Subject: Tender for classroom robot arms

Dear design office,

We buy teaching equipment for the secondary schools of our region. For programming lessons we need a 3D printed desktop robot arm with three axes and a two-finger gripper. We will order 400 a year by open tender. Price weighs heavily in the award, so please aim at €75 each, without the plug-in supply.

Pupils will program it to pick up small things and set them down. It must pick from the desk 150 mm out from its turning axis, over at least 160°, take objects up to 25 mm wide, and carry 30 g at full stretch. Please allow a threefold margin against a smooth object slipping. With that load it should stand loose on the desk, whichever way it turns. Schools also want to be able to screw it to a bench.

The foot must fit a storage tray of 170 × 85 mm. Teachers carry a class set in one box, so an arm may weigh 220 g at most, without the supply. Our store cupboards reach 40 °C in summer.

Our lessons are written for the Arduino Nano (43 × 18 mm, two rows of 15 pins, 15.24 mm apart) over USB, and for the HC-06 Bluetooth module. Schools have 6 V, 3 A supplies with a 5.5 × 2.1 mm barrel plug. Please leave spare connections for sensors.

Pupils' programs will drive the gripper hard against objects, and nothing may break when they do. A school technician must be able to change any drive with a small screwdriver and without glue.

The arms will be made by a small 3D print shop. Its machines have 200 mm beds, it can't pay for moulds, and one person does the assembly.

Kind regards,
Purchasing, regional education authority

---

**What 30 g at full stretch asks**

1. **Arm lengths: 66 mm from shoulder to elbow, 117 mm from elbow to grip.** The shoulder stands 58.5 mm above the desk and the upper arm goes down no further than level, so the grip reaches 66 + √(117² − 58.5²) = 167 mm out at desk level. A longer arm would only add torque.

2. **Shoulder load.** The payload asks 0.030 × 9.81 × 0.183 = 0.054 N m. By estimate the arm adds 34 g at 33 mm, 30 g at 105 mm and 4 g at 160 mm, which is 0.048 N m. Together that is 0.102 N m. The elbow needs about 0.05 N m.

3. **One metal-geared micro servo at all four drives.** It stalls at 0.216 N m on 6 V, and I count on half, 0.108 N m. Standard-size servos would give ample torque, but four of them at about 55 g use up the whole 220 g. One type also keeps price and spares down.

**Keeping weight away from the hand**

4. **The gripper servo lies in the forearm, 42.5 mm from the elbow, and works the fingers through a wire.** In the palm it would sit some 45 mm further out and add 0.0134 × 9.81 × 0.045 = 0.006 N m, which is all the shoulder's margin.

5. **The elbow servo sits in the upper arm.** Moving it to the turntable, with a parallel rod to the forearm, would save about 0.008 N m. It would add a crank, a rod and pivots to buy and fit, which would raise the price.

**Joints without bought bearings**

6. **The turntable runs on the drum, not on the servo.** Hung on the shaft alone, 0.10 N m of tilt would put about 25 N on each end of a 4 mm bush. Instead the 48 mm disc rides, greased, on a step in the drum, with 0.3 mm of radial play. The yaw horn stands 0.2 mm short of its seat, so its centre screw pulls the rim down with an estimated 6 N. With 1.2 N of weight, that resists (6 + 1.2) × 23.5 mm = 0.17 N m.

7. **Shoulder and elbow are forks.** The servo's horn lies in one side, and a 5 mm printed peg turns in a blind socket in the other. A through-bolt would have to pass through the servo. The fork goes on aslant over the shaft, then swings shut as the peg rides up a ramp and over a 0.8 mm barb. It comes off the same way once the horn is out.

8. **Servos push into ribbed pockets in both arm links.** Crush ribs 0.1 mm tight a side replace flange screws. The upper arm's rails are 2 mm thick and 20 mm deep. Bending puts about 0.2 MPa in them (102 N mm / 14.5 mm / 41 mm²), so printing sets the walls, not load.

**Gripping hard without breaking**

9. **Grip force.** At a friction of 0.3, a threefold margin needs 3 × 0.29 N / (2 × 0.3) = 1.5 N at each tip. With the tips shut, half of stall gives 108 N mm / 11 mm = 10 N in the wire. Over a lever of about 10 mm, shared by two fingers 23 mm long, that is 2.2 N. Wide open it is still about 2 N.

10. **Toothed finger roots couple the fingers.** A second wire would have to cross the forearm to the far finger, and would take more fitting. The teeth print with the fingers: module 1, axes 9 mm apart.

11. **The wire is the overload spring.** It is 1.2 mm spring steel with a slight bow. A stalled servo pushes with up to 22 N and stresses it to an estimated 630 MPa, below its yield of 1100. A straight, stiff rod would pass the shock to the teeth and servo gears.

**A light foot that stands loose**

12. **The plate is 150 × 76 × 4.6 mm, with its tail behind the arm and a foot that swings out on each side.** The board on the tail balances a load held in front. To the side the lever is only 37 mm. On the plate alone a full load tips with about 6,900 g mm against 5,100. Some 50 g of ballast would cure that but break the mass limit, and a plate of the full 85 mm would still tip. I keep it light and give it four 3.2 mm holes for bench screws and two printed feet. Each foot is a bar 5 mm thick that turns on a screw and swings out to a stop, where its tip stands level with the turning axis and 56 mm to the side. The edge from foot to tail is then 55 mm from the axis: 240 g × 55 mm = 13,200 g mm holds the 10,400 of arm and load turned fully aside, and some 600 that the tail adds. Obliquely ahead, the edge from foot to plate is still only 37 mm from the axis, and 240 g × 37 mm = 8,900 g mm needs the tail's weight to help. By estimate that takes 2,500 off the 10,400 and leaves 7,900; a full load must be tried there. Folded, the feet measure 83 mm across. On a bench they stay folded, since they swing over the front holes. Their screws must be kept snug, because a slack foot lets the arm lean.

**Power, board and leads**

13. **One carrier board takes the Nano, the radio and four servo headers.** It has holes for nine servo ports, sockets for two three-wire and two four-wire sensors, and the barrel jack. The fuse, polarity switch, clamp and step-up lie under the Nano. Three stalled servos and the Nano draw 3 × 0.7 + 0.3 = 2.4 A, within the 3 A supply; all four would ask 3.1 A, just over it. Either may trip the resettable fuse, which holds 2 A. A step-up feeds the Nano, so that the servos' voltage dips don't reset it.

14. **Leads run through printed loops and slots, and their slack hangs in coils and an arch over the board.** An ordinary cable tie would have to be cut for every change of the yaw or shoulder servo, so I use a twist tie, which opens by hand. It holds the yaw lead and the plug ends of the shoulder lead and the extension, while what comes from the arm passes free of it, so yaw and shoulder can draw up to 25 mm from the coils.

**Making**

- Base, side feet, shoulder, upper arm, forearm, palm and both fingers: PLA, filament printed. There are no moulds to pay for, each piece fits the bed, and PLA stays firm at 40 °C.
- Base plate down and shoulder disc down, so that the drum's bore and the turntable's rim print round.
- Upper arm on the face that takes the servos, so that the layers run along its rails.
- Forearm on its back, so that its fork springs along the layers. The pocket's roof needs support and stands 0.2 mm further off the case.
- Palm on its back face, so that the mouth needs no support. Fingers flat, with the teeth in the layers. Pivot holes are drilled to 2.05 mm. Side feet top down, so that their tips need no support.
- Pushrod: stainless 301 spring wire, cut and bent.
- Carrier board: FR4, etched and soldered by a board maker.
- Bought: servos with horns, 1.6 to 2.2 mm screws, Nano, radio, headers, sockets, barrel jack, fuse, polarity switch, clamp, step-up, one extension lead, one twist tie.

**Assembly**

1. Screw the side feet to the base. Feed the yaw lead through the drum's tunnel and screw the servo down.
2. Screw the double horn under the turntable, grease the step, set the turntable on the shaft and fit the centre screw from above.
3. Push two servos into the upper arm. Swing it into the ears, then fit the horn, its screw and the lock screw.
4. Push the gripper servo into the forearm, screw on the palm, then fit the fingers and their pivot screws.
5. Swing the forearm over the upper arm, then fit the horn and its screw.
6. Hook the wire into the finger, then into the horn while that still lifts off its shaft. Fit the horn's screw.
7. Screw the board down, plug in the servos, tie the leads and fit the radio.

For service the order is reversed. The yaw servo is the slowest to change, because the upper arm covers its centre screw.

**Check against the brief**

- 150 mm out at the desk: met, 167 mm.
- 160° of turn: met, 180°.
- 25 mm objects: met, about 30 mm between the tips.
- 30 g at full stretch: not yet shown. At half of stall it takes 0.102 of 0.108 N m, but on estimated masses, so the links must be weighed, and lightened if the sum goes over. Little is left for long holds or fast moves there; both must be tested with the full load.
- Threefold grip margin: met by calculation, 2 N or more against 1.5 N.
- Standing loose: met straight ahead (about 7,000 of 8,900 g mm) and at the side (11,000 of 13,200), by estimate, with the side feet out. Obliquely ahead it is still to be tried, since 7,900 of 8,900 g mm leaves little. With the feet folded, about 18 g tips it at the side at full stretch.
- Bench fixing: met, four holes, with the side feet folded.
- Foot in 170 × 85 mm: met, 150 × 83 mm with the side feet folded.
- 220 g: open. I estimate about 210 g without the port cut-offs; to be weighed with them.
- Nano and HC-06: met, two 15-pin sockets 15.24 mm apart with the USB port free toward the tail, and a 4-pin socket for the radio.
- 6 V, 3 A supply: the plug is met, through a 5.5 × 2.1 mm barrel jack on the board. The current is met with all drives at half of stall, 4 × 0.35 + 0.3 = 1.7 A, but missed with all four stalled, 3.1 A; since the port cut-offs wait two seconds, they must also limit each servo to 0.65 A from the start, which makes 2.9 A in all.
- Spare sensor connections: met, sockets for four sensors.
- 40 °C storage: to be tested, since the crush ribs may relax, and so may the nylon yaw horn, which must keep a little over 3 N of its 6 N to hold the rim down.
- Hard gripping: missed until a stalled servo is cut off in time, then to be tested. The wire has margin, but the finger teeth reach about 28 MPa at stall. The fuse holds 2 A, so it won't cut off one stalled servo. Each servo port must get an electronic cut-off that opens when the current stays above 0.5 A for two seconds, between the 0.35 A or so of half stall and the 0.7 A of a full one; its circuit has to be worked out, and its setting tested against long holds at half of stall.
- Drive change by screwdriver, without glue: met for all four; for yaw and shoulder the twist tie is also opened by hand. Screws cut into plastic, and the crush ribs, will stand a limited number of changes, which a trial must find before release.
- €75: not costed; parts, printing and assembly must be added up before release. One servo type, printed bearings and the horns supplied with the servos serve it.
- Print shop: met for beds and moulds. The longest piece is 150 mm on a 200 mm bed, and no piece needs a mould. That one person can assemble 400 a year isn't shown; printing and fitting times have to be worked out.

There is no brake and no stop button. Pulling the supply stops the drives, and only gear friction then holds the arm.

I haven't yet put the port cut-offs into the model that follows. They hold up its release.

design.py (build123d, millimetres) builds the pieces and their assembly, and ends with product, the parts list, where each made piece names the folder of its shop programs. Its other words: bodies: what moves as one, the first standing still; joins: how the copies of a body hold; joints: a tree, each at 0 in the pose drawn; flexible: thin and springy; loops: pins that close a linkage; couples: gears, screws, belts and cables; cables: drawn only; order: each copy with the way it comes from, and how far; show: about six seconds of the product at work; in_place: wound, tied or threaded where it sits; yearly: how many are made in a year; spec: the ratings, loads, sizes and flows of such a product; turn: leaves its place by turning; drives: what moves each axis; tools: tool points with their payload. Part 1 of 2:

FILE: design.py
"""A printed desktop arm with three axes and a two-finger gripper, on four micro servos."""
import math

from build123d import *


YAW, LEAN, DROOP, CRANK = 6.5, 9.5, 10.5, 24

# Skeleton
SHOULDER_Z, UPPER_L = 58.5, 66
GRIP_SERVO_X, WRIST_X, KNUCKLE_X = -42.5, -82.3, -11.5  # the knuckles are measured from the wrist

# Micro servo, MG90S class: z along the shaft from the flange's underside, the body toward +x
SERVO_L, SERVO_W, SERVO_DEPTH, SERVO_MID = 22.8, 12.2, 18.5, 5.5
FLANGE_L, FLANGE_T, FLANGE_PITCH, FLANGE_HOLE = 32, 2.4, 28, 2.1
CASE_TOP, TOWER_D, TOWER_TOP, SERVO_SEAMS = 5.5, 11.8, 10, (-1.5, -14)
SPLINE_D, SPLINE_ROOT, SPLINE_TEETH, SPLINE_TOP, SHAFT_D, SHAFT_FOOT = 4.8, 4.3, 20, 14, 4.2, 6
LEAD_W, LEAD_Z = 4.2, -15.5  # where the lead leaves the case, at the shaft's end
FLANGE_HOLES = [(SERVO_MID + s * FLANGE_PITCH / 2, 0) for s in (-1, 1)]

# Servo horns, at their height on the shaft
HUB_D, HUB_FOOT, HORN_FOOT, HORN_TOP, HORN_SEAT = 7, 11, 13.6, 15.2, 14.8
HORN_L, HORN_TIP_D, HORN_HOLE = 14.2, 4, 1.3
HORN_HOLES = [14.5, 12.5, 10.5, 8.5, 6.5]
HORN_R = HORN_HOLES[1]  # the pushrod and the yaw horn's screws take the second hole from the tip
LOCK_R = HORN_HOLES[0]  # the shoulder horn's lock screw cuts its thread through the last hole and into the ear
LOCK_SCREW_L, COLLAR_D = 6, 4.6

# Fits of the prints
POCKET_PLAY, RECESS_PLAY, RUN_PLAY, LEAD_IN, ROOF_PLAY = 0.3, 0.15, 0.3, 0.5, 0.2
POCKET_DEPTH = SERVO_DEPTH + 0.1  # the case backs the floor that a peg stands on
# Crush ribs take up the play of the servos that have no screws, and of the horns in their forks
RIB_R, RIB_L, CASE_GRIP, HORN_GRIP = 0.6, 15, 0.1, 0.1
HUB_RIB_L = 1.2  # short, so that a thumb presses the horn's hub in and it doesn't split the cheek between its layers
SIDE_RIBS_X, END_RIBS_Y, TIP_RIBS_X = 9, 4.5, 12  # near a case's corners, from its middle; near a horn's tip, from its hub
PILOT, SCREW_HOLE, PIVOT_HOLE = 1.6, 2.3, 2.05  # for 2 mm screws; the pivot holes are drilled
# Blind pivots opposite the horns. A peg rides up a ramp and over a barb, and comes out the same way once the horn is off.
# The fork springs by 0.6 at most: 70 N and 7 MPa in the ears, whose disc bends with them, and 12 N in the cheeks
PEG_D, PEG_L, PEG_BARB, PEG_CHAMFER, RAMP_X = 5, 2, 0.8, 0.3, (3.4, 7.6)
HUB_Y = -17.3  # the middle of a horn's hub in its fork
SWING_X, SWING = 2, -38  # a fork goes on aslant over the shaft and swings shut about a line along the upper arm

# Base
PLATE_R, PLATE_T, PLATE_BEVEL, TAIL_X = 37.9, 4.6, 2.3, 112
DRUM_D, DRUM_TOP, DRUM_FILLET = 52.5, 37, 2.7
STEP_Z, WELL_D, WELL_Z = 31.6, 41, 19.6
TUNNEL_W, SERVO_SCREW_L = 7, 8
TRAY_FLOOR, BOSS_D, BOSS_TOP, BOSS_PILOT = 2, 6, 5, 1.8
MOUNT_D, MOUNT_HOLES = 3.2, [(x, y) for x in (36, 100) for y in (-31, 31)]  # for 3 mm screws into the bench
# Side feet: bars that turn on a screw, shown swung out to their stops; folded along the tail, they measure 83 across
FOOT_L, FOOT_T, FOOT_EYE_R, FOOT_TIP_R, FOOT_SEAT, FOOT_OUT = 51, 5, 4.5, 1.8, 2.2, 150
FOOT_PIVOTS, FOOT_STOPS = [(44, y) for y in (-30.5, 30.5)], [(28, y) for y in (-32.9, 32.9)]

# Shoulder
DISC_D, DISC_TOP, ACCESS_D = 48, 38.4, 4.8
# The turntable's rim rides, greased, on the drum's step, which takes the arm's weight and tilt; the servo only turns it and holds it down
DISC_FOOT = STEP_Z
HORN_DRAW = 0.2  # the yaw horn stands this far short of its seat on the shaft: its centre screw springs its arms, with about 6 N, and keeps the rim down
YAW_HORN_TOP = WELL_Z + HORN_TOP + HORN_DRAW
YAW_SCREW_D = 1.6  # the yaw horn's two screws enter the disc by two diameters
EAR_W, EAR_TOP, EAR_CORNER, EAR_ROOT, EAR_EDGE, EAR_COVE = 20.6, 69, 5, 10, 1.4, 4.5
FORK_HALF = 15.5  # inner faces of the ears and of the forearm's cheeks

# Upper arm: z along it from the shoulder axis
ARM_W, ARM_END, ARM_CORNER, ARM_BROW, ARM_EDGE = 16.6, 11.3, 2.5, 4.5, 1.5
ARM_NEAR, ARM_FAR = -5, 15
END_PLAY = FORK_HALF + ARM_NEAR - TOWER_TOP  # between a servo's tower and its fork
WINDOW_L = 27
LEAD_SLOT_W, LEAD_SLOT_Y = 5, (-1, 12)
ARM_LOOP_Y, ARM_LOOP_ROOM, ARM_LOOP_LEG = (0, 12.2), 3.8, 1.7  # a plug passes over a lead that lies in the loop
ARM_LOOPS = [(-3, 5.7, 5.4), (UPPER_L, 5.1, 4)]  # z, how far out, how high; the upper one passes the forearm's yoke by 3, where the gripper's lead rises

# Forearm: -x along it from the elbow axis
FORE_H, WAIST_HALF, BOX_HALF, WRIST_HALF = 15.6, 9, 10.2, 11.3
CHEEK_OUT, FORK_X, YOKE_X, BOX_X, FLARE_X = 19, -16.5, -19.5, -54.5, (-73.5, -77.5)
OPENING_X, OPENING_HALF = (-72, -56.5), 7.2
BEAD_W, BEAD_H = 2.8, 1.2
FORE_LOOPS_X, FORE_LOOP_W, FORE_LOOP_DROP, FORE_LOOP_WALL, YOKE_ROUND = (-52.5, -23.5), 4, 5.6, 2.4, 3

# Palm and fingers
PALM_L, PALM_HALF, PALM_H, PALM_BACK, PALM_FLANGE, PALM_ROUND = 17.8, 9, 15.2, 3.6, 1.6, 2.8
PALM_SCREW_Y, PALM_SCREW_L, FINGER_SCREW_L = 5.5, 10, 18
FINGER_T, FINGER_L, TAB_T, TAB_D = 6, 25, 2.6, 5.6
TAB_AT, TAB_HOLE, TAB_FLARE = (-3.5, -11), 1.3, 0.7  # the rod bears on a short land, flared on both sides so that its bends thread through
MODULE, TEETH, PRESSURE, BACKLASH, ADDENDUM, DEDENDUM = 1, 9, 25, 0.15, 0.95, 1.15  # toothed finger roots: contact ratio 1.2, and 1.16 with the pivots' play
KNUCKLE_Y = MODULE * TEETH / 2
MOUTH = FINGER_T + RUN_PLAY

# Pushrod: spring wire. The rated 10 N gives 2.2 N at each finger's tip; a full stall, 22 N at most, stresses its bow to 630 MPa, well under its yield of 1100
ROD_D, ROD_BEND, ROD_BOW_R, ROD_BOW, ROD_CHAMFER = 1.2, 2.4, 130, 2.2, 0.2

# Carrier board: its origin is the middle of its underside's front edge
BOARD_X, BOARD_L, BOARD_W, BOARD_T, BOARD_HOLE = 31.5, 76, 50, 1.6, 2.7
BOARD_SCREWS = [(x, y) for x in (8, 63.5) for y in (-21.3, 21.3)]
PITCH, PIN, CONTACT, PIN_HOLE, PIN_TAIL = 2.54, 0.64, 0.6, 1, 3  # 0.1 inch headers
STRIP_H, SOCKET_H, MATING_L, PLUG_H = 2.5, 8.5, 6, 14
NANO_AT, NANO_L, NANO_W, NANO_PINS, NANO_ROWS = (32, 1.7), 43.2, 17.8, 15, 15.24
PORT_AT, PORTS = (17.4, -20), 9
RADIO_AT, RADIO_W, RADIO_H, RADIO_BACK = (72, -17), 15.5, 35.5, 4.5
NANO_SOCKETS = [(NANO_AT[0], NANO_AT[1] + s * NANO_ROWS / 2) for s in (-1, 1)]
JACK_AT, JACK_SLOTS = (66, 11.5), [((0, 0), 90), ((6, 0), 90), ((3, 4.7), 0)]  # 5.5 x 2.1 barrel jack
# Supply parts, under the controller: middle, and length, width and height
SUPPLY = {"converter": ((22, 1.7), (17, 11, 5)), "fuse": ((34, 1.7), (3.2, 4.5, 1)), "switch": ((40, 1.7), (5, 6, 1.7)), "clamp": ((46, 1.7), (3.6, 5.4, 2.3))}
# Spare connectors: middle, and pins along x and along y
SPARES = {"sonar": ((4.5, -1), 1, 4), "breakout": ((32.6, 13.5), 14, 1), "sensors": ((50.5, -19), 4, 2), "infrared": ((60, -9), 3, 2), "battery": ((58, 11), 1, 2)}
SERVO_PORTS = [(PORT_AT[0] + k * PITCH, PORT_AT[1]) for k in range(PORTS)]

# Leads
CORE_D, CORE_PITCH = 1.2, 1.25
TIE_AT, TIE_W, TIE_H, TIE_STRAP = (35, -7, 38.7), 7.8, 4, (2, 0.8)  # drawn tight, so that it pinches the leads' ends at the plugs; what comes from the arm passes beside it
COUPLER_AT, COUPLER_WAY, COUPLER_TWIST, COUPLER_L, COUPLER_BACK = (55, 10, 73.5), (6.5, -14, -22), 20, 21, 12  # the extension's socket, from its wire end

UP = (Align.CENTER, Align.CENTER, Align.MIN)
DOWN = (Align.CENTER, Align.CENTER, Align.MAX)


def side(y):
    """A sketch plane across the arm: it shows x and z, and faces the horns' side."""
    return Plane.XZ.offset(-y)


def horn_outline(more=0.0, arms=(0,)):
    """The outline of a horn about its hub, grown by more."""
    hub, tip = HUB_D / 2 + more, HORN_TIP_D / 2 + more
    slope = math.degrees(math.acos((hub - tip) / HORN_L))
    with BuildSketch() as outline:
        Circle(hub)
        for arm in arms:
            end = Vector(HORN_L, 0).rotate(Axis.Z, arm)
            a, b = (Vector(1, 0).rotate(Axis.Z, arm + s * slope) for s in (-1, 1))
            Polygon(a * hub, end + a * tip, end + b * tip, b * hub, align=None)
            with Locations(end):
                Circle(tip)
    return outline.sketch


def spline_outline():
    with BuildSketch() as outline:
        Polygon(*[Vector((SPLINE_ROOT if k % 2 else SPLINE_D) / 2, 0).rotate(Axis.Z, 180 * k / SPLINE_TEETH) for k in range(2 * SPLINE_TEETH)], align=None)
    return outline.sketch


def horn_recess(arm):
    """The seat of a single horn, with a rib on each flank near its tip."""
    outline = horn_outline(RECESS_PLAY, (arm,))
    flank = (HUB_D - (HUB_D - HORN_TIP_D) * TIP_RIBS_X / HORN_L) / 2
    with BuildSketch() as recess:
        add(outline)
        with Locations(*[Vector(TIP_RIBS_X, s * (flank - HORN_GRIP + RIB_R)).rotate(Axis.Z, arm) for s in (-1, 1)]):
            Circle(RIB_R, mode=Mode.SUBTRACT)
    return recess.sketch


def servo_pocket(ribs=None):
    """The room for a servo below its flange, with a lead-in. Four ribs, on the "sides" or the "ends", hold a servo that has no screws; without them the pocket is longer by the lead."""
    length, width = SERVO_L + (POCKET_PLAY if ribs else CORE_D), SERVO_W + POCKET_PLAY
    with BuildPart() as room:
        with Locations((SERVO_MID, 0)):
            Box(length, width, POCKET_DEPTH, align=DOWN)
        with BuildSketch():
            with Locations((SERVO_MID, 0)):
                Rectangle(length + 0.6, width + 0.6)
        extrude(amount=-0.3, taper=45)
        if ribs:
            off = 2 * (RIB_R - CASE_GRIP)
            along, across = {"sides": (2 * SIDE_RIBS_X, SERVO_W + off), "ends": (SERVO_L + off, 2 * END_RIBS_Y)}[ribs]
            with Locations((SERVO_MID, 0, RIB_L - POCKET_DEPTH)), GridLocations(along, across, 2, 2):
                Cylinder(RIB_R, RIB_L, align=DOWN, mode=Mode.SUBTRACT)
                Cone(RIB_R, RIB_R / 3, 2, align=UP, mode=Mode.SUBTRACT)
            # A groove lets the lead slide in beside the case
            with BuildSketch():
                with Locations((SERVO_MID - length / 2, 0)):
                    Trapezoid(LEAD_W + 2 * CORE_D, CORE_D, 45, rotation=90, align=(Align.CENTER, Align.MIN))
            extrude(amount=-POCKET_DEPTH)
    return room.part


def fork_cuts():
    """What a fork lacks about its axis: the hub's ribbed seat, room for the servo's tower as it swings in, and the peg's socket with its ramp."""
    peg_end = ARM_FAR + PEG_L
    with BuildPart() as cuts:
        with BuildSketch(side(0)):
            Circle(HUB_D / 2 + RECESS_PLAY)
        extrude(amount=HORN_FOOT - ARM_NEAR)
        with BuildSketch(side(ARM_NEAR - HORN_FOOT)):
            with PolarLocations(HUB_D / 2 - HORN_GRIP + RIB_R, 4, 45):
                Circle(RIB_R)
        extrude(amount=-HUB_RIB_L, mode=Mode.SUBTRACT)
        with Locations(side(ARM_NEAR - HORN_FOOT)):
            Cone(HUB_D / 2 - HORN_GRIP - 0.05, HUB_D / 2 + 0.1, LEAD_IN, align=DOWN)
        for angle, push in ((SWING, 0), (SWING / 2, END_PLAY)):
            with Locations(Pos(SWING_X, HUB_Y - push) * Rot(0, 0, angle) * Pos(-SWING_X, ARM_NEAR - TOWER_TOP - HUB_Y) * Rot(-90, 0, 0)):
                Cylinder(TOWER_D / 2 + RUN_PLAY - push / 2, TOWER_TOP - CASE_TOP, align=UP)
        with BuildSketch(side(0)):
            Circle((PEG_D + RUN_PLAY) / 2)
        extrude(amount=-peg_end - RUN_PLAY)
        with BuildSketch():
            Polygon((0, ARM_FAR), (EAR_W, ARM_FAR), (EAR_W, peg_end), (RAMP_X[1], peg_end), (RAMP_X[0], peg_end - PEG_BARB), (0, peg_end - PEG_BARB), align=None)
        extrude(amount=(PEG_D + RUN_PLAY) / 2, both=True)
    return cuts.part


# Where each servo sits in its link
YAW_SEAT = Plane((0, 0, WELL_Z), x_dir=(-1, 0, 0), z_dir=(0, 0, 1)).location
SHOULDER_SEAT = Plane((0, ARM_NEAR, 0), x_dir=(0, 0, 1), z_dir=(0, -1, 0)).location
ELBOW_SEAT = Plane((0, ARM_NEAR, UPPER_L), x_dir=(0, 0, -1), z_dir=(0, -1, 0)).location
GRIP_SEAT = Plane((GRIP_SERVO_X, -BOX_HALF, 0), x_dir=(1, 0, 0), z_dir=(0, -1, 0)).location


def make_base():
    pocket = YAW_SEAT * servo_pocket()
    with BuildPart() as base:
        with BuildSketch() as plate:
            Circle(PLATE_R)
            Rectangle(TAIL_X, 2 * PLATE_R, align=(Align.MIN, Align.CENTER))
            fillet(plate.vertices().group_by(Axis.X)[-1], 3.5)
        extrude(amount=PLATE_T, taper=math.degrees(math.atan(PLATE_BEVEL / PLATE_T)))
        fillet(base.edges().group_by(Axis.Z)[-1], 1.5)
        chamfer(base.edges().group_by(Axis.Z)[0], LEAD_IN)
        Cylinder(DRUM_D / 2, DRUM_TOP, align=UP)
        fillet(base.faces().filter_by(Plane.XY).sort_by(Axis.Z)[1].inner_wires()[0].edges(), DRUM_FILLET)
        # Stepped bore: the turntable runs in the upper part, on the step
        with Locations((0, 0, STEP_Z)):
            Cylinder(DISC_D / 2 + RUN_PLAY, DRUM_TOP, align=UP, mode=Mode.SUBTRACT)
        chamfer(base.edges().group_by(Axis.Z)[-1], 0.4)
        with Locations((0, 0, WELL_Z)):
            Cylinder(WELL_D / 2, DRUM_TOP, align=UP, mode=Mode.SUBTRACT)
        # Yaw servo: pocket, room for the flange, pilots
        add(pocket, mode=Mode.SUBTRACT)
        with Locations(YAW_SEAT):
            with Locations((SERVO_MID, 0)):
                Box(FLANGE_L + 1.6, SERVO_W + 1, DRUM_TOP, align=UP, mode=Mode.SUBTRACT)
            with Locations(*FLANGE_HOLES):
                Cylinder(PILOT / 2, SERVO_SCREW_L - 1, align=DOWN, mode=Mode.SUBTRACT)
        # Tunnel for its lead, rising to the tail
        for x, z, height in ((SERVO_L / 2 - SERVO_MID, 7, 9.5), (DRUM_D / 2 + DRUM_FILLET, 14, 17)):
            with BuildSketch(Plane.YZ.offset(x)):
                with Locations((0, z)):
                    SlotOverall(height, TUNNEL_W, rotation=90)
        loft(mode=Mode.SUBTRACT)
        # Tray under the board, with its four bosses
        with Locations((BOARD_X, 0, TRAY_FLOOR)):
            with Locations((BOARD_L / 2 - 0.5, 0)):
                Box(BOARD_L, BOARD_W + 1.5, PLATE_T, align=UP, mode=Mode.SUBTRACT)
            with Locations(*BOARD_SCREWS):
                Cylinder(BOSS_D / 2, BOSS_TOP - TRAY_FLOOR, align=UP)
                Hole(BOSS_PILOT / 2, BOSS_TOP)
        with Locations((0, 0, PLATE_T)), Locations(*MOUNT_HOLES):
            Hole(MOUNT_D / 2, PLATE_T)
        # Side feet: pilots for their screws, and the stops that they swing out to
        with Locations((0, 0, PLATE_T)), Locations(*FOOT_PIVOTS):
            Hole(BOSS_PILOT / 2, PLATE_T)
        with Locations((0, 0, PLATE_T - 1)), Locations(*FOOT_STOPS):
            Cylinder(2, 4.4, align=UP)
    return base.part


def make_side_foot():
    """The origin is its pivot, on top of the plate."""
    slope = math.degrees(math.acos((FOOT_EYE_R - FOOT_TIP_R) / FOOT_L))
    a, b = (Vector(1, 0).rotate(Axis.Z, s * slope) for s in (-1, 1))
    end = Vector(FOOT_L, 0)
    with BuildPart() as foot:
        with BuildSketch():
            Circle(FOOT_EYE_R)
            Polygon(a * FOOT_EYE_R, end + a * FOOT_TIP_R, end + b * FOOT_TIP_R, b * FOOT_EYE_R, align=None)
            with Locations(end):
                Circle(FOOT_TIP_R)
        extrude(amount=FOOT_T)
        # The tip reaches down to the desk
        with Locations(end):
            Cylinder(FOOT_TIP_R, PLATE_T, align=DOWN)
        with Locations((0, 0, FOOT_T)):
            CounterBoreHole(BOARD_HOLE / 2, 2.5, FOOT_T - FOOT_SEAT)
    return foot.part


def make_shoulder():
    """Heights count from the table."""
    recess, under, cuts = horn_outline(RECESS_PLAY, (-90,)), horn_outline(RECESS_PLAY, (0, 180)), fork_cuts()
    with BuildPart() as shoulder:
        with Locations((0, 0, DISC_FOOT)):
            Cylinder(DISC_D / 2, EAR_TOP - DISC_FOOT + 1, align=UP)
        # The ears seen from the side, then the gap between them
        with BuildSketch(Plane.XZ) as ears:
            Rectangle(DISC_D + 2, DISC_TOP + 0.3, align=(Align.CENTER, Align.MIN))
            Rectangle(EAR_W, EAR_TOP, align=(Align.CENTER, Align.MIN))
            fillet(ears.vertices().group_by(Axis.Y)[1].sort_by(Axis.X)[1:3], EAR_ROOT)
            fillet(ears.vertices().group_by(Axis.Y)[-1], EAR_CORNER)
        extrude(amount=DISC_D, both=True, mode=Mode.INTERSECT)
        outside = shoulder.faces().sort_by(SortBy.AREA)[-1]
        fillet(outside.edges().filter_by(lambda e: e.bounding_box().min.Z > DISC_TOP - 0.1), EAR_EDGE)
        with BuildSketch(Plane.YZ) as gap:
            with Locations((0, DISC_TOP)):
                Rectangle(2 * FORK_HALF, EAR_TOP, align=(Align.CENTER, Align.MIN))
            fillet(gap.vertices().group_by(Axis.Y)[0], EAR_COVE)
        extrude(amount=DISC_D, both=True, mode=Mode.SUBTRACT)
        fillet(shoulder.edges().filter_by(lambda e: abs(abs(e.center().Y) - FORK_HALF) < 0.01 and e.center().Z > DISC_TOP + EAR_ROOT), 0.8)
        chamfer(shoulder.edges().group_by(Axis.Z)[0], LEAD_IN)
        # Near ear: the horn's recess
        with BuildSketch(side(ARM_NEAR - HORN_FOOT)):
            with Locations((0, SHOULDER_Z)):
                add(recess)
        extrude(amount=DISC_D / 4, mode=Mode.SUBTRACT)
        chamfer(shoulder.faces().sort_by(SortBy.AREA)[-1].inner_wires()[0].edges(), LEAD_IN)
        # Its lock screw: room for the collar, and the pilot
        with Locations(side(ARM_NEAR - HORN_TOP)), Locations((0, SHOULDER_Z - LOCK_R)):
            Cylinder(COLLAR_D / 2 + RECESS_PLAY, DISC_D / 4, align=UP, mode=Mode.SUBTRACT)
            Cylinder(PILOT / 2, LOCK_SCREW_L, align=DOWN, mode=Mode.SUBTRACT)
        with Locations(Pos(0, 0, SHOULDER_Z) * Rot(0, LEAN, 0)):
            add(cuts, mode=Mode.SUBTRACT)
        # Underside: the yaw horn's recess
        with BuildSketch(Plane.XY.offset(YAW_HORN_TOP)):
            add(under)
        extrude(amount=-HORN_TOP, mode=Mode.SUBTRACT)
        # The way to that horn's centre screw, which starts in two bridged steps, and its two pilots
        with Locations((0, 0, YAW_HORN_TOP)):
            Box(ACCESS_D, HUB_D, 0.8, mode=Mode.SUBTRACT)
            Box(ACCESS_D, ACCESS_D, 1.6, mode=Mode.SUBTRACT)
        with Locations((0, 0, DISC_TOP)):
            CounterSinkHole(ACCESS_D / 2, HUB_D / 2, DISC_TOP - DISC_FOOT, 90)
            with GridLocations(2 * HORN_R, 0, 2, 1):
                Hole(0.4 * YAW_SCREW_D, DISC_TOP - DISC_FOOT)
    return shoulder.part


def make_upper_arm():
    pocket = servo_pocket("sides")
    front, (near, far) = -ARM_W / 2, ARM_LOOP_Y
    with BuildPart() as arm:
        with BuildSketch(side(ARM_FAR)) as outline:
            with Locations((0, UPPER_L / 2)):
                Rectangle(ARM_W, UPPER_L + 2 * ARM_END)
            brow, *corners = outline.vertices().sort_by_distance((front, UPPER_L + ARM_END))
            fillet(corners, ARM_CORNER)
            fillet(outline.vertices().sort_by_distance(brow)[0], ARM_BROW)
        extrude(amount=ARM_FAR - ARM_NEAR)
        chamfer(arm.edges().group_by(Axis.Y)[0], 0.4)
        fillet(arm.edges().group_by(Axis.Y)[-1], ARM_EDGE)
        # Cable loops on the front edge; the near leg slopes to print without support
        for z, out, height in ARM_LOOPS:
            with BuildSketch(Plane.XY.offset(z)) as loop:
                Polygon((front, near - out + 1.2), (front, far), (front - out, far), (front - out, near + 1.2), align=None)
                fillet(loop.vertices().group_by(Axis.X)[0], 2)
                with Locations((front, (near + far) / 2)):
                    RectangleRounded(2 * ARM_LOOP_ROOM, far - near - 2 * ARM_LOOP_LEG, 0.6, mode=Mode.SUBTRACT)
            extrude(amount=height / 2, both=True)
            fillet(arm.edges(Select.LAST).filter_by(Axis.Y).group_by(Axis.X)[0], 0.5)
        with BuildSketch(side(ARM_FAR)):
            with Locations((0, UPPER_L / 2)):
                Rectangle(SERVO_W + POCKET_PLAY, WINDOW_L)
        extrude(amount=ARM_FAR - ARM_NEAR, mode=Mode.SUBTRACT)
        with Locations(SHOULDER_SEAT, ELBOW_SEAT):
            add(pocket, mode=Mode.SUBTRACT)
        # A slot in each end lets the lead and its plug out
        for z in (-ARM_END, UPPER_L + ARM_END):
            with Locations((0, sum(LEAD_SLOT_Y) / 2, z)):
                Box(LEAD_SLOT_W, LEAD_SLOT_Y[1] - LEAD_SLOT_Y[0], ARM_END, mode=Mode.SUBTRACT)
        # Pegs opposite both shafts
        with BuildSketch(side(ARM_FAR)):
            with Locations((0, 0), (0, UPPER_L)):
                Circle(PEG_D / 2)
        extrude(amount=-PEG_L)
        chamfer(arm.edges().group_by(Axis.Y)[-1], PEG_CHAMFER)
    return arm.part


def make_forearm():
    pocket, cuts = GRIP_SEAT * servo_pocket("ends"), fork_cuts()
    recess, bead = horn_recess(180), [horn_outline(BEAD_W - less, (180,)) for less in (0, 1.25 * BEAD_H)]
    half = FORE_H / 2
    with BuildPart() as fore:
        # Plan: fork, servo box, waist, flared wrist
        with BuildSketch() as plan:
            edge = [(half, CHEEK_OUT), (YOKE_X, CHEEK_OUT), (YOKE_X, BOX_HALF), (BOX_X, BOX_HALF), (BOX_X - 3, WAIST_HALF), (FLARE_X[0], WAIST_HALF), (FLARE_X[1], WRIST_HALF), (WRIST_X, WRIST_HALF)]
            Polygon(*edge, *[(x, -y) for x, y in reversed(edge)], align=None)
            fillet([v for v in plan.vertices() if v.X == YOKE_X and abs(v.Y) == CHEEK_OUT], 2)
            fillet([v for v in plan.vertices() if v.X == YOKE_X and abs(v.Y) == BOX_HALF], 1.2)
            fillet([v for v in plan.vertices() if v.X in (*FLARE_X, BOX_X, BOX_X - 3)], 3)
        extrude(amount=half, both=True)
        # Round cheeks, with a flat at 45 degrees toward the face that lies on the print bed
        with BuildSketch(Plane.XZ):
            Circle(half)
            Rectangle(2 * -WRIST_X, FORE_H, align=(Align.MAX, Align.CENTER))
            Polygon((0, 0), Vector(half, 0).rotate(Axis.Z, 45), (half * math.tan(math.pi / 8), half), (0, half), align=None)
        extrude(amount=2 * CHEEK_OUT, both=True, mode=Mode.INTERSECT)
        fillet([e for e in fore.edges() if abs(e.center().Y) > WAIST_HALF - 0.1 and (abs(abs(e.center().Z) - half) < 0.01 or e.center().X > 0)], 0.8)
        with BuildSketch():
            with Locations((FORK_X, 0)):
                RectangleRounded(-3 * FORK_X, 2 * FORK_HALF, 1.5, align=(Align.MIN, Align.CENTER))
            with Locations((sum(OPENING_X) / 2, 0)):
                RectangleRounded(OPENING_X[1] - OPENING_X[0], 2 * OPENING_HALF, 0.8)
        extrude(amount=FORE_H, both=True, mode=Mode.SUBTRACT)
        # Near cheek: a bead on both sides of the horn and round its hub, running out at the tip
        for y, outline in zip((-CHEEK_OUT, -CHEEK_OUT - BEAD_H), bead):
            with BuildSketch(side(y)):
                add(outline)
        loft()
        fillet(fore.edges().group_by(Axis.Y)[0], 1.2)
        with BuildSketch():
            with Locations((-HORN_L - 1.5, -CHEEK_OUT)):
                Polygon((0, 0), (-BEAD_W - 1, 0), (-BEAD_W - 1, -2 * BEAD_H), (4, -2 * BEAD_H), align=None)
        extrude(amount=half, both=True, mode=Mode.SUBTRACT)
        with BuildSketch(side(ARM_NEAR - HORN_FOOT)):
            add(recess)
        extrude(amount=HORN_FOOT, mode=Mode.SUBTRACT)
        add(cuts, rotation=(0, LEAN + DROOP, 0), mode=Mode.SUBTRACT)
        # A lead-in for the shaft, inside the near cheek's end
        with BuildSketch(Plane.XY.rotated((0, LEAN + DROOP, 0))):
            with Locations((half + 0.3, -FORK_HALF)):
                Rectangle(3.6, 3.6, rotation=45)
        extrude(amount=half, both=True, mode=Mode.SUBTRACT)
        # The yoke is rounded where the gripper's lead bends over it, which leaves 3 to the upper arm with the elbow folded
        with BuildSketch(Plane.XZ):
            with Locations((FORK_X - YOKE_ROUND, YOKE_ROUND - half)):
                Rectangle(YOKE_ROUND + 1, YOKE_ROUND + 1, align=(Align.MIN, Align.MAX))
                Circle(YOKE_ROUND, mode=Mode.SUBTRACT)
        extrude(amount=WAIST_HALF, both=True, mode=Mode.SUBTRACT)
        # Cable loops underneath
        for x in FORE_LOOPS_X:
            with BuildSketch(Plane.YZ.offset(x)):
                with Locations((0, -half)):
                    RectangleRounded(2 * WAIST_HALF, 2 * FORE_LOOP_DROP, 4)
                    RectangleRounded(2 * (WAIST_HALF - FORE_LOOP_WALL), 2 * (FORE_LOOP_DROP - FORE_LOOP_WALL), 1.6, mode=Mode.SUBTRACT)
                    Rectangle(2 * CHEEK_OUT, FORE_H, align=(Align.CENTER, Align.MIN), mode=Mode.SUBTRACT)
            extrude(amount=FORE_LOOP_W / 2, both=True)
        # The servo's pocket; its lower wall is printed on support, and stands further off the case
        add(pocket, mode=Mode.SUBTRACT)
        with Locations(GRIP_SEAT), Locations((SERVO_MID, -(SERVO_W + POCKET_PLAY) / 2)):
            Box(SERVO_L + POCKET_PLAY, 2 * ROOF_PLAY, POCKET_DEPTH, align=DOWN, mode=Mode.SUBTRACT)
        # The lead's way from the pocket to the opening and the underside
        with Locations((OPENING_X[1] - 1, OPENING_HALF - 0.8, LEAD_SLOT_W / 2)):
            Box(FORE_LOOPS_X[0] - OPENING_X[1] + 2, 8.4, half + LEAD_SLOT_W / 2, align=(Align.MIN, Align.MAX, Align.MAX), mode=Mode.SUBTRACT)
            Box(GRIP_SERVO_X - OPENING_X[1], 8.4, LEAD_SLOT_W, align=(Align.MIN, Align.MAX, Align.MAX), mode=Mode.SUBTRACT)
        # Pilots for the palm's screws
        with BuildSketch(Plane.YZ.offset(WRIST_X)):
            with GridLocations(2 * PALM_SCREW_Y, 0, 2, 1):
                Circle(PILOT / 2)
        extrude(amount=PALM_SCREW_L - PALM_BACK + 1.5, mode=Mode.SUBTRACT)
    return fore.part


def make_palm():
    """The origin is the middle of the back face."""
    with BuildPart() as palm:
        with BuildSketch(Plane.YZ):
            Rectangle(2 * PALM_HALF, PALM_H)
        extrude(amount=-PALM_L)
        fillet(palm.edges().filter_by(lambda e: e.center().X < -1), PALM_ROUND)
        for x, half, corner in ((0, WRIST_HALF, 0.8), (-PALM_FLANGE, WRIST_HALF, 0.8), (-PALM_BACK - 1, PALM_HALF - 0.2, PALM_ROUND)):
            with BuildSketch(Plane.YZ.offset(x)):
                RectangleRounded(2 * half, PALM_H - 0.4 * (corner == PALM_ROUND), corner)
        loft(ruled=True)
        with BuildSketch(Plane.XZ):
            with Locations((-PALM_BACK, 0)):
                RectangleRounded(PALM_L, MOUTH, 0.8, align=(Align.MAX, Align.CENTER))
        extrude(amount=2 * WRIST_HALF, both=True, mode=Mode.SUBTRACT)
        with BuildSketch(Plane.YZ):
            with GridLocations(2 * PALM_SCREW_Y, 0, 2, 1):
                Circle(SCREW_HOLE / 2)
        extrude(amount=-PALM_BACK, mode=Mode.SUBTRACT)
        # Finger pivots: a close hole in the upper plate, a pilot in the lower. The screws are only run down to their heads; the threads that they form lock them
        with Locations((KNUCKLE_X, 0)), GridLocations(0, 2 * KNUCKLE_Y, 1, 2):
            Cylinder(PIVOT_HOLE / 2, PALM_H, align=UP, mode=Mode.SUBTRACT)
            Cylinder(PILOT / 2, PALM_H, align=DOWN, mode=Mode.SUBTRACT)
    return palm.part


def tooth_outline():
    """One involute tooth along +x."""
    pitch_r, angle = MODULE * TEETH / 2, math.radians(PRESSURE)
    base_r, tip_r = pitch_r * math.cos(angle), pitch_r + ADDENDUM * MODULE
    involute = lambda a: math.tan(a) - a
    half = lambda r: (math.pi * MODULE - BACKLASH) / (4 * pitch_r) + involute(angle) - involute(math.acos(min(base_r / r, 1)))
    flank = [Vector(r, 0).rotate(Axis.Z, math.degrees(half(r))) for r in (base_r, pitch_r + 0.2 * MODULE, tip_r)]
    other = [Vector(p.X, -p.Y) for p in flank]
    with BuildSketch() as tooth:
        with BuildLine():
            Polyline(other[0], (0, 0), flank[0])
            ThreePointArc(*flank)
            Line(flank[-1], other[-1])
            ThreePointArc(*other)
        make_face()
    return tooth.sketch


def finger_outline(teeth_at):
    """The near finger about its pivot, with teeth at the given angles."""
    tooth = tooth_outline()
    with BuildSketch() as outline:
        with BuildLine():
            ThreePointArc((1, -3.1), (-12, -7.8), (-FINGER_L, -2.8))
            Polyline((-FINGER_L, -2.8), (-FINGER_L, -0.2), (-FINGER_L + 2, -0.5))
            ThreePointArc((-FINGER_L + 2, -0.5), (-12.5, -4.8), (-2.5, -1))
            Line((-2.5, -1), (1, -3.1))
        make_face()
        Circle(KNUCKLE_Y - DEDENDUM * MODULE)
        for angle in teeth_at:
            add(tooth, rotation=angle)
        Circle(PIVOT_HOLE / 2, mode=Mode.SUBTRACT)
    return outline.sketch


def make_driven_finger():
    outline = finger_outline([90 + 360 / TEETH * k for k in (-1.5, -0.5, 0.5, 1.5)])
    with BuildPart() as finger:
        extrude(outline, amount=FINGER_T / 2, both=True)
        # Drive tab, flush with the top
        with BuildSketch(Plane.XY.offset(FINGER_T / 2)):
            with Locations(TAB_AT):
                Circle(TAB_D / 2)
                Rectangle(TAB_D, 6.6, align=(Align.CENTER, Align.MIN))
                Circle(TAB_HOLE / 2, mode=Mode.SUBTRACT)
        extrude(amount=-TAB_T)
        chamfer(finger.edges().filter_by(GeomType.CIRCLE).filter_by(lambda e: abs(e.radius - TAB_HOLE / 2) < 0.01), TAB_FLARE)
        fillet(finger.edges().filter_by(Axis.Z).sort_by_distance((TAB_AT[0] - TAB_D / 2, TAB_AT[1] + 4, FINGER_T / 2 - TAB_T / 2))[0], 1)
    return finger.part


def make_follower_finger():
    outline = mirror(finger_outline([90 + 360 / TEETH * k for k in (-2, -1, 0, 1)]), Plane.XZ)
    with BuildPart() as finger:
        extrude(outline, amount=FINGER_T / 2, both=True)
    return finger.part


def rod_corners():
    """The pushrod's corners in the forearm's frame, from the horn to the finger, each with its bend radius."""
    eye = Vector(GRIP_SERVO_X - HORN_R * math.sin(math.radians(CRANK)), -BOX_HALF - (HORN_FOOT + HORN_TOP) / 2, HORN_R * math.cos(math.radians(CRANK)))
    tab = Vector(WRIST_X + KNUCKLE_X + TAB_AT[0], -KNUCKLE_Y + TAB_AT[1], (FINGER_T - TAB_T) / 2)
    outer, inner, above, below = eye + (0, -2.2, 0), eye + (0, 2.6, 0), tab + (0, 0, 2.4), tab + (0, 0, -1.7)
    bow = (inner + above) / 2 + (0, 0, ROD_BOW)
    corners = [(outer + (6, -2.5, 0.5), 0), (outer, ROD_BEND), (inner, ROD_BEND), (bow, ROD_BOW_R), (above, ROD_BEND), (below, ROD_BEND), (below + (-5, 0, -3.5), 0)]
    return eye, tab, corners


def bent_wire(corners):
    """Round wire along straights and arcs."""
    with BuildPart() as wire:
        with BuildLine() as path:
            start = corners[0][0]
            for (before, _), (corner, radius), (after, _) in zip(corners, corners[1:], corners[2:]):
                come, go = (corner - before).normalized(), (after - corner).normalized()
                setback = radius * math.tan(math.radians(come.get_angle(go)) / 2)
                Line(start, corner - come * setback)
                start = corner + go * setback
                TangentArc(corner - come * setback, start, tangent=come)
            Line(start, corners[-1][0])
        with BuildSketch(Plane(corners[0][0], z_dir=corners[1][0] - corners[0][0])):
            Circle(ROD_D / 2)
        sweep(path=path.wire())
        chamfer(wire.faces().filter_by(GeomType.PLANE).edges(), ROD_CHAMFER)
    return wire.part


def make_pushrod():
    return bent_wire(rod_corners()[2])


def pin_grid(along, across):
    """The middles of a header's pins about its own middle."""
    return [((i - (along - 1) / 2) * PITCH, (k - (across - 1) / 2) * PITCH) for i in range(along) for k in range(across)]


def make_carrier_board():
    with BuildPart() as board:
        with BuildSketch():
            Rectangle(BOARD_L, BOARD_W, align=(Align.MIN, Align.CENTER))
            with Locations(*BOARD_SCREWS):
                Circle(BOARD_HOLE / 2, mode=Mode.SUBTRACT)
            headers = [*[(at, NANO_PINS, 1) for at in NANO_SOCKETS], *[(at, 1, 3) for at in SERVO_PORTS], (RADIO_AT, 1, 4), *SPARES.values()]
            for middle, along, across in headers:
                with Locations(middle), Locations(*pin_grid(along, across)):
                    Circle(PIN_HOLE / 2, mode=Mode.SUBTRACT)
            for offset, turn in JACK_SLOTS:
                with Locations(JACK_AT), Locations(offset):
                    SlotOverall(3, 1, rotation=turn, mode=Mode.SUBTRACT)
        extrude(amount=BOARD_T)
    return board.part


# ---- Bought parts ----

def make_servo_case():
    with BuildPart() as case:
        with BuildSketch(Plane.XY.offset(-SERVO_DEPTH)):
            with Locations((SERVO_MID, 0)):
                RectangleRounded(SERVO_L, SERVO_W, 0.5)
        extrude(amount=SERVO_DEPTH + CASE_TOP)
        chamfer(case.edges().group_by(Axis.Z)[-1], 0.3)
        with BuildSketch():
            with Locations((SERVO_MID, 0)):
                RectangleRounded(FLANGE_L, SERVO_W, 0.5)
                with GridLocations(FLANGE_L, 0, 2, 1):
                    Rectangle(FLANGE_L - FLANGE_PITCH, 1.2, mode=Mode.SUBTRACT)
            with Locations(*FLANGE_HOLES):
                Circle(FLANGE_HOLE / 2, mode=Mode.SUBTRACT)
        extrude(amount=FLANGE_T)
        Cylinder(TOWER_D / 2 - 0.1, TOWER_TOP, align=UP)
        fillet(case.edges().group_by(Axis.Z)[-1], 0.6)
        # The seams of the case's three shells
        for z in SERVO_SEAMS:
            with BuildSketch(Plane.XY.offset(z)):
                with Locations((SERVO_MID, 0)):
                    Rectangle(FLANGE_L, FLANGE_L)
                    RectangleRounded(SERVO_L - 0.3, SERVO_W - 0.3, 0.5, mode=Mode.SUBTRACT)
            extrude(amount=0.25, mode=Mode.SUBTRACT)
        with Locations((6, 0)):
            Cylinder(2.6, TOWER_TOP - 1, align=UP)
        with Locations((SERVO_MID - SERVO_L / 2, 0, LEAD_Z)):
            Box(1, LEAD_W, 1.8, mode=Mode.SUBTRACT)
        # Dimples in the flange and the lid, the case screws' wells, the output's bush
        with Locations((SERVO_MID, 0, FLANGE_T)), GridLocations(FLANGE_PITCH - 0.6, 7, 2, 2):
            Hole(1, 0.8)
        with Locations((12.5, 0, CASE_TOP)):
            Hole(0.7, 0.3)
        with Locations((SERVO_MID, 0, -SERVO_DEPTH)), GridLocations(SERVO_L - 3.2, SERVO_W - 3.2, 2, 2):
            Hole(1.1, 0.5)
        with Locations((0, 0, SHAFT_FOOT)):
            Cylinder(SHAFT_D / 2 + 0.03, TOWER_TOP, align=UP, mode=Mode.SUBTRACT)
    return case.part


def make_servo_output():
    spline = spline_outline()
    with BuildPart() as output:
        with Locations((0, 0, SHAFT_FOOT)):
            Cylinder(SHAFT_D / 2, SPLINE_TOP - SHAFT_FOOT, align=UP)
        with BuildSketch(Plane.XY.offset(SPLINE_TOP)):
            add(spline)
        extrude(amount=TOWER_TOP + 0.2 - SPLINE_TOP)
        with Locations((0, 0, SPLINE_TOP)):
            Hole(1, 6)
    return output.part


def horn(arms, opened=HORN_HOLE):
    outline, spline = horn_outline(0, arms), spline_outline()
    with BuildPart() as part:
        with BuildSketch(Plane.XY.offset(HORN_FOOT)):
            add(outline)
            for arm in arms:
                for r in HORN_HOLES:
                    with Locations(Vector(r, 0).rotate(Axis.Z, arm)):
                        Circle((opened if r == HORN_R else HORN_HOLE) / 2, mode=Mode.SUBTRACT)
        extrude(amount=HORN_TOP - HORN_FOOT)
        with Locations((0, 0, HUB_FOOT)):
            Cylinder(HUB_D / 2, HORN_FOOT - HUB_FOOT, align=UP)
        chamfer(part.edges().group_by(Axis.Z)[0], 0.3)
        with BuildSketch(Plane.XY.offset(SPLINE_TOP)):
            add(spline)
        extrude(amount=-SPLINE_TOP, mode=Mode.SUBTRACT)
        with Locations((0, 0, HORN_TOP)):
            CounterBoreHole(1.1, 2.3, HORN_TOP - HORN_SEAT)
    return part.part


def make_single_horn():
    return horn((0,))


def make_double_horn():
    return horn((0, 180), opened=YAW_SCREW_D + 0.1)


def pan_screw(d, length, head_d, head_h, pointed=False, collar_d=0):
    """A pan head screw with a cross recess; with a collar, a washer-head screw."""
    with BuildPart() as screw:
        with BuildSketch(Plane.XZ):
            tip = (0.1 * d, 0.8 * d) if pointed else (0.38 * d, 0.12 * d)
            with BuildLine():
                Polyline((0.3 * head_d, head_h), (0, head_h), (0, -length), (tip[0], -length), (d / 2, tip[1] - length), (d / 2, 0), (head_d / 2, 0), (head_d / 2, 0.45 * head_h))
                TangentArc((head_d / 2, 0.45 * head_h), (0.3 * head_d, head_h), tangent=(0, 1))
            make_face()
        revolve(axis=Axis.Z)
        if collar_d:
            Cylinder(collar_d / 2, 0.4, align=UP)
        with Locations((0, 0, head_h)):
            for turn in (0, 90):
                Box(0.55 * head_d, 0.12 * head_d, 1.2 * head_h, rotation=(0, 0, turn), mode=Mode.SUBTRACT)
    return screw.part


def socket(pins):
    """A 0.1 inch socket strip that stands on the board."""
    with BuildPart() as strip:
        with Locations(*pins):
            Box(PITCH, PITCH, SOCKET_H, align=UP)
            Box(PIN, PIN, PIN_TAIL, align=DOWN)
            with Locations((0, 0, SOCKET_H)):
                Box(CONTACT, CONTACT, MATING_L + 0.5, align=DOWN, mode=Mode.SUBTRACT)
    return strip.part


def make_controller_socket():
    return socket(pin_grid(NANO_PINS, 1))


def make_radio_socket():
    return socket(pin_grid(1, 4))


def make_sensor_socket():
    """Two rows, each with ground, +5V and two signals."""
    return socket(pin_grid(*SPARES["sensors"][1:]))


def make_infrared_socket():
    """Two rows, each with ground, +5V and a signal."""
    return socket(pin_grid(*SPARES["infrared"][1:]))


def make_barrel_jack():
    """Its mouth toward +x; the origin is its rear contact, on the board."""
    with BuildPart() as jack:
        with Locations((6.3, 0)):
            Box(14.2, 9, 11, align=UP)
        with BuildSketch(Plane.YZ.offset(13.4)):
            with Locations((0, 6.5)):
                Circle(3.1)
                Circle(1, mode=Mode.SUBTRACT)
        extrude(amount=-9, mode=Mode.SUBTRACT)
        for offset, turn in JACK_SLOTS:
            with Locations((*offset, 1)):
                Box(2.2, 0.6, PIN_TAIL + 1, align=DOWN, rotation=(0, 0, turn))
    return jack.part


def package(length, width, height):
    """A part that is soldered flat on the board."""
    with BuildPart() as part:
        Box(length, width, height, align=UP)
        chamfer(part.edges().group_by(Axis.Z)[-1], 0.2)
    return part.part


def make_servo_header():
    with BuildPart() as header:
        Box(PITCH, 3 * PITCH, STRIP_H, align=UP)
        chamfer(header.edges().filter_by(Axis.Z), 0.3)
        with Locations((0, 0, -PIN_TAIL)), Locations(*pin_grid(1, 3)):
            Box(PIN, PIN, PIN_TAIL + STRIP_H + MATING_L, align=UP)
    return header.part


def make_servo_plug():
    with BuildPart() as plug:
        Box(PITCH - 0.08, 3 * PITCH, PLUG_H, align=UP)
        chamfer(plug.edges().filter_by(Axis.Z).group_by(Axis.X)[-1], 0.5)  # the key of a JR plug
        with Locations(*pin_grid(1, 3)):
            Box(CONTACT, CONTACT, MATING_L + 0.5, align=UP, mode=Mode.SUBTRACT)
            with Locations((0, 0, PLUG_H)):
                Box(1.6, 1.8, 2, align=DOWN, mode=Mode.SUBTRACT)
    return plug.part


def make_controller_strip():
    """The insulator on each of the Nano's two rows of pins."""
    with BuildPart() as strip:
        Box(NANO_PINS * PITCH, PITCH, STRIP_H, align=UP)
        with Locations(*pin_grid(NANO_PINS, 1)):
            Box(CONTACT, CONTACT, STRIP_H, align=UP, mode=Mode.SUBTRACT)
    return strip.part


def make_controller():
    """Arduino Nano, USB toward +x; z = 0 is the top of its sockets."""
    top = STRIP_H + BOARD_T
    with BuildPart() as nano:
        with Locations((0, 0, STRIP_H)):
            Box(NANO_L, NANO_W, BOARD_T, align=UP)
            with GridLocations(NANO_L - PITCH, NANO_ROWS, 2, 2):
                Hole(0.8)
        with Locations((0, 0, -MATING_L)), GridLocations(PITCH, NANO_ROWS, NANO_PINS, 2):
            Box(PIN, PIN, MATING_L + STRIP_H + PIN_TAIL, align=UP)
        with Locations((0, 0, top)):
            with Locations((NANO_L / 2 - 3, 0)):  # mini-B socket
                Box(9.2, 7.7, 4, align=UP)
                with Locations((1.5, 0, 2)):
                    Box(6.4, 6.9, 3.1, mode=Mode.SUBTRACT)
            with Locations((4, 0)):  # processor
                Box(7, 7, 1.2, align=UP, rotation=(0, 0, 45))
            with Locations((-5.5, 0)):  # reset button
                Box(3.5, 6, 1.6, align=UP)
                Box(1.4, 2.6, 2.3, align=UP)
            with Locations((-11.5, 0)), GridLocations(0, 2.2, 1, 4):  # lamps
                Box(2, 1.2, 0.8, align=UP)
            with Locations((-NANO_L / 2 + PITCH, 0)):  # programming header
                Box(2 * PITCH, 3 * PITCH, STRIP_H, align=UP)
                with GridLocations(PITCH, PITCH, 2, 3):
                    Box(PIN, PIN, STRIP_H + MATING_L, align=UP)
        with Locations((-12, 0, STRIP_H)):  # regulator
            Box(3.5, 6.5, 1.6, align=DOWN)
    return nano.part


def make_radio():
    """HC-06 on its bent pins, standing on its socket at z = 0."""
    with BuildPart() as radio:
        with Locations((RADIO_BACK, 0, -1)):
            Box(BOARD_T, RADIO_W, RADIO_H, align=UP)
            with Locations((-1.2, 0, RADIO_H - 0.5)):  # the module with its antenna, processor and memory
                Box(0.8, 13, 27, align=DOWN)
                for z, height in ((-14, 8), (-22.5, 6)):
                    with Locations((-0.9, 0, z)):
                        Box(1, 8, height)
            with Locations((-2, 0, 2.4)):
                Box(STRIP_H, 4 * PITCH, PITCH)
        with Locations(*pin_grid(1, 4)):
            with Locations((0, 0, -MATING_L)):
                Box(PIN, PIN, MATING_L + 1.4 + PIN / 2, align=UP)
            with Locations((RADIO_BACK / 2, 0, 1.4)):
                Box(RADIO_BACK, PIN, PIN)
    return radio.part


def make_extension_socket():
    """The shrouded end of the extension lead, its wires at z = 0."""
    with BuildPart() as shroud:
        Box(4, 10, COUPLER_L, align=UP)
        chamfer(shroud.edges().filter_by(Axis.Z), 0.4)
        with Locations((0, 0, COUPLER_BACK)):
            Box(PITCH + 0.1, 3 * PITCH + 0.2, COUPLER_L, align=UP, mode=Mode.SUBTRACT)
        with Locations(*pin_grid(1, 3)):
            Box(1.6, 1.8, 2, align=UP, mode=Mode.SUBTRACT)
            with Locations((0, 0, COUPLER_BACK)):
                Box(PIN, PIN, MATING_L, align=UP)
    return shroud.part


def make_cable_tie():
    width, thickness = TIE_STRAP
    with BuildPart() as tie:
        with BuildSketch(Plane.YZ):
            RectangleRounded(TIE_W + 2 * thickness, TIE_H + 2 * thickness, 1.2 + thickness)
            RectangleRounded(TIE_W, TIE_H, 1.2, mode=Mode.SUBTRACT)
        extrude(amount=width / 2, both=True)
        with Locations((0, -1, -TIE_H / 2 - 0.2)):  # its ends, twisted together
            Cylinder(1.2, 5, align=DOWN)
        fillet(tie.edges().group_by(Axis.Z)[0], 0.6)
    return tie.part


def across(heading, twist):
    """The way a flat lead's cores lie side by side: along y, then twisted about its heading."""
    heading = Vector(heading).normalized()
    return (Vector(0, 1, 0) - heading * heading.Y).normalized().rotate(Axis((0, 0, 0), heading), twist)

TURNTABLE = Rot(0, 0, YAW)
UPPER = TURNTABLE * Pos(0, 0, SHOULDER_Z) * Rot(0, LEAN, 0)
FORE = UPPER * Pos(0, 0, UPPER_L) * Rot(0, -LEAN - DROOP, 0)
PALM = FORE * Pos(WRIST_X, 0, 0)
BOARD = Pos(BOARD_X, 0, BOSS_TOP)
ON_BOARD = BOARD * Pos(0, 0, BOARD_T)
SIDE_FEET = [Pos(x, y, PLATE_T) * Rot(0, 0, math.copysign(FOOT_OUT, y)) for x, y in FOOT_PIVOTS]
SEATS = [YAW_SEAT, UPPER * SHOULDER_SEAT, UPPER * ELBOW_SEAT, FORE * GRIP_SEAT]
SHAFTS = [seat * Rot(0, 0, turn) for seat, turn in zip(SEATS, (YAW, 180 + LEAN, LEAN + DROOP - 90, 90 + CRANK))]
HORNS = [SHAFTS[0] * Pos(0, 0, HORN_DRAW), *SHAFTS[1:]]
KNUCKLES = [PALM * Pos(KNUCKLE_X, s * KNUCKLE_Y, 0) for s in (-1, 1)]
PLUGS = [ON_BOARD * Pos(x, y, STRIP_H) for x, y in SERVO_PORTS[:4]]
COUPLER = Plane(COUPLER_AT, x_dir=across(COUPLER_WAY, COUPLER_TWIST - 90), z_dir=COUPLER_WAY).location

if __name__ == "__main__":
    case, output, single_horn, side_foot = make_servo_case(), make_servo_output(), make_single_horn(), make_side_foot()
    horn_screw = pan_screw(2, 5, 4, 1.6)
    servo_screw, palm_screw = pan_screw(2, SERVO_SCREW_L, 3.4, 1.7, True, COLLAR_D), pan_screw(2, PALM_SCREW_L, 3.8, 1.66, True)
    finger_screw, yaw_horn_screw, board_screw = pan_screw(2, FINGER_SCREW_L, 4, 1.6), pan_screw(YAW_SCREW_D, 5, 3, 1.33, True), pan_screw(2.2, 6, 4.2, 1.83, True)
    nano_socket, nano_strip, header, plug = make_controller_socket(), make_controller_strip(), make_servo_header(), make_servo_plug()
    assembly = Compound(children=[
        Location() * make_base(),  # Base-1
        *[place * side_foot for place in SIDE_FEET],  # Side foot
        TURNTABLE * make_shoulder(),  # Shoulder-1
        UPPER * make_upper_arm(),  # Upper arm-1
        FORE * make_forearm(),  # Forearm-1
        PALM * make_palm(),  # Palm-1
        KNUCKLES[0] * make_driven_finger(),  # Driven finger-1
        KNUCKLES[1] * make_follower_finger(),  # Follower finger-1
        FORE * make_pushrod(),  # Pushrod-1
        *[seat * case for seat in SEATS],  # Servo case
        *[place * output for place in SHAFTS],  # Servo output
        HORNS[0] * make_double_horn(),  # Double horn-1
        *[place * single_horn for place in HORNS[1:]],  # Single horn
        *[place * Pos(0, 0, HORN_SEAT) * horn_screw for place in HORNS],  # Horn screw
        HORNS[1] * Pos(LOCK_R, 0, HORN_TOP) * pan_screw(2, LOCK_SCREW_L, 3.4, 1.7, True, COLLAR_D),  # Lock screw-1
        *[YAW_SEAT * Pos(x, y, FLANGE_T) * servo_screw for x, y in FLANGE_HOLES],  # Servo screw
        *[HORNS[0] * Pos(s * HORN_R, 0, HORN_FOOT) * Rot(180, 0, 0) * yaw_horn_screw for s in (-1, 1)],  # Yaw horn screw
        *[PALM * Pos(-PALM_BACK, s * PALM_SCREW_Y, 0) * Rot(0, -90, 0) * palm_screw for s in (-1, 1)],  # Palm screw
        *[place * Pos(0, 0, PALM_H / 2) * finger_screw for place in KNUCKLES],  # Finger screw
        BOARD * make_carrier_board(),  # Carrier board-1
        *[place * board_screw for place in (*[ON_BOARD * Pos(x, y) for x, y in BOARD_SCREWS], *[foot * Pos(0, 0, FOOT_SEAT) for foot in SIDE_FEET])],  # Board screw
        *[ON_BOARD * Pos(x, y) * nano_socket for x, y in NANO_SOCKETS],  # Controller socket
        *[ON_BOARD * Pos(x, y, SOCKET_H) * nano_strip for x, y in NANO_SOCKETS],  # Controller strip
        ON_BOARD * Pos(*NANO_AT, SOCKET_H) * make_controller(),  # Controller-1
        ON_BOARD * Pos(*RADIO_AT) * make_radio_socket(),  # Radio socket-1
        ON_BOARD * Pos(*SPARES["sensors"][0]) * make_sensor_socket(),  # Sensor socket-1
        ON_BOARD * Pos(*SPARES["infrared"][0]) * make_infrared_socket(),  # Infrared socket-1
        ON_BOARD * Pos(*JACK_AT) * make_barrel_jack(),  # Barrel jack-1
        ON_BOARD * Pos(*SUPPLY["converter"][0]) * package(*SUPPLY["converter"][1]),  # Converter-1
        ON_BOARD * Pos(*SUPPLY["fuse"][0]) * package(*SUPPLY["fuse"][1]),  # Fuse-1
        ON_BOARD * Pos(*SUPPLY["switch"][0]) * package(*SUPPLY["switch"][1]),  # Polarity switch-1
        ON_BOARD * Pos(*SUPPLY["clamp"][0]) * package(*SUPPLY["clamp"][1]),  # Clamp-1
        ON_BOARD * Pos(*RADIO_AT, SOCKET_H) * make_radio(),  # Radio-1
        *[ON_BOARD * Pos(x, y) * header for x, y in SERVO_PORTS[:4]],  # Servo header
        *[place * plug for place in (*PLUGS, COUPLER * Pos(0, 0, COUPLER_BACK))],  # Servo plug
        COUPLER * make_extension_socket(),  # Extension socket-1
        Pos(*TIE_AT) * make_cable_tie(),  # Cable tie-1
    ])


def at(place, x=0, y=0, z=0):
    return list((place * Pos(x, y, z)).position)


def way(place, x=0, y=0, z=0):
    return list((place * Pos(x, y, z)).position - place.position)


def swung(joint, sense):
    """A step's way in: the shaft enters the fork aslant, then the peg swings home. sense: 1 if the upper arm moves, -1 if the fork."""
    servo, fork = (joint * Rot(0, 0, turn) for turn in ((SWING, 0) if sense > 0 else (0, -SWING)))
    return {"turn": {"at": at(joint, SWING_X, HUB_Y), "axis": way(joint, z=1), "angle": sense * SWING}, "path": [way(servo, y=6 * sense), way(fork, x=35 * sense)]}


LINKS = {"frame": Location(), "turntable": TURNTABLE, "upper arm": UPPER, "forearm": FORE}


def on(body, *points):
    """Points of a lead's way in a link's own frame: x, y, z and the lead's twist there."""
    return [(body, Vector(at(LINKS[body], x, y, z)), None, twist, CORE_PITCH) for x, y, z, twist in points]


def from_servo(body, seat, twist):
    """A lead's start in its servo's case."""
    return [(body, Vector(at(seat, SERVO_MID - SERVO_L / 2 + 0.4, 0, LEAD_Z)), Vector(way(seat, x=-1)), twist, CORE_PITCH)]


def at_plug(place, z, sense, twist=0):
    """A lead's end in a housing, where its cores spread to the pins' pitch."""
    return [("frame", Vector(at(place, z=z)), Vector(way(place, z=sense)), twist, PITCH)]


def flat_lead(colours, *stretches):
    """Three cores side by side: ground, supply and signal."""
    points, cores = sum(stretches, []), [[], [], []]
    for k, (body, point, heading, twist, pitch) in enumerate(points):
        if heading is None:
            heading = ((point - points[k - 1][1]).normalized() + (points[k + 1][1] - point).normalized()).normalized()
        for core, step in zip(cores, (-1, 0, 1)):
            core.append([body, list(point + across(heading, twist) * step * pitch), list(heading)])
    return [{"d": CORE_D, "finish": f"{colour} plastic", "through": core} for colour, core in zip(colours, cores)]


SERVO_COLOURS, EXTENSION_COLOURS = ("#6b3a2e", "#d8342a", "#f29a32"), ("black", "#d8342a", "white")
IN_PLUG = PLUG_H - 1.9
LEADS = [  # each servo's lead is about 250 long, the extension 100; yaw and shoulder draw up to 25 from the coils, the leads slide in the loops, and the arm pushes the loose coils aside
    # Yaw: through the drum's tunnel and the tie, round the largest coil
    *flat_lead(SERVO_COLOURS, from_servo("frame", SEATS[0], 0),
               on("frame", (16, 0, 8, 0), (26.6, -0.5, 18.5, 40), (29.8, -3.1, 30.6, 120), (35, -5, 38.9, 180), (44.6, -6.2, 41.9, 195), (55.5, -9.9, 56.5, 220),
                  (61, -9.5, 74, 215), (57, -7, 85.5, 205), (43.5, -3, 91, 200), (25.5, 1, 85, 210), (15.1, 1.5, 66.4, 220), (15.1, -7.6, 49.7, 190),
                  (26.2, -9.2, 40.3, 185), (35, -8.8, 38.6, 180), (46.2, -16.9, 38, 230), (53.4, -20.4, 31.5, 300)),
               at_plug(PLUGS[2], IN_PLUG, -1)),
    # Shoulder: out of the upper arm's foot, between the ears, past the tie, round the middle coil, which is its slack, and through the tie
    *flat_lead(SERVO_COLOURS, from_servo("upper arm", SEATS[1], 90),
               on("upper arm", (0.3, 9.4, -10.9, 65)),
               on("turntable", (3.3, 8.2, 42.8, -5), (14, 3, 43.1, 0)),
               on("frame", (25.3, -0.5, 42.2, 5), (35, 0.5, 40, 0), (47, -3.5, 39.5, 35), (58, -14, 46.5, 60), (64, -18, 62.5, 60), (58, -14, 78, 50), (42, -5, 85, 40),
                  (25.9, 1, 75.4, 50), (22, 1.7, 58.4, 55), (27.6, -8.8, 44.8, 20), (35, -8.6, 39.9, 0), (45.7, -15.9, 42.4, 35), (54.1, -20.8, 38, 45), (56.5, -19.9, 29.5, 15)),
               at_plug(PLUGS[3], IN_PLUG, -1)),
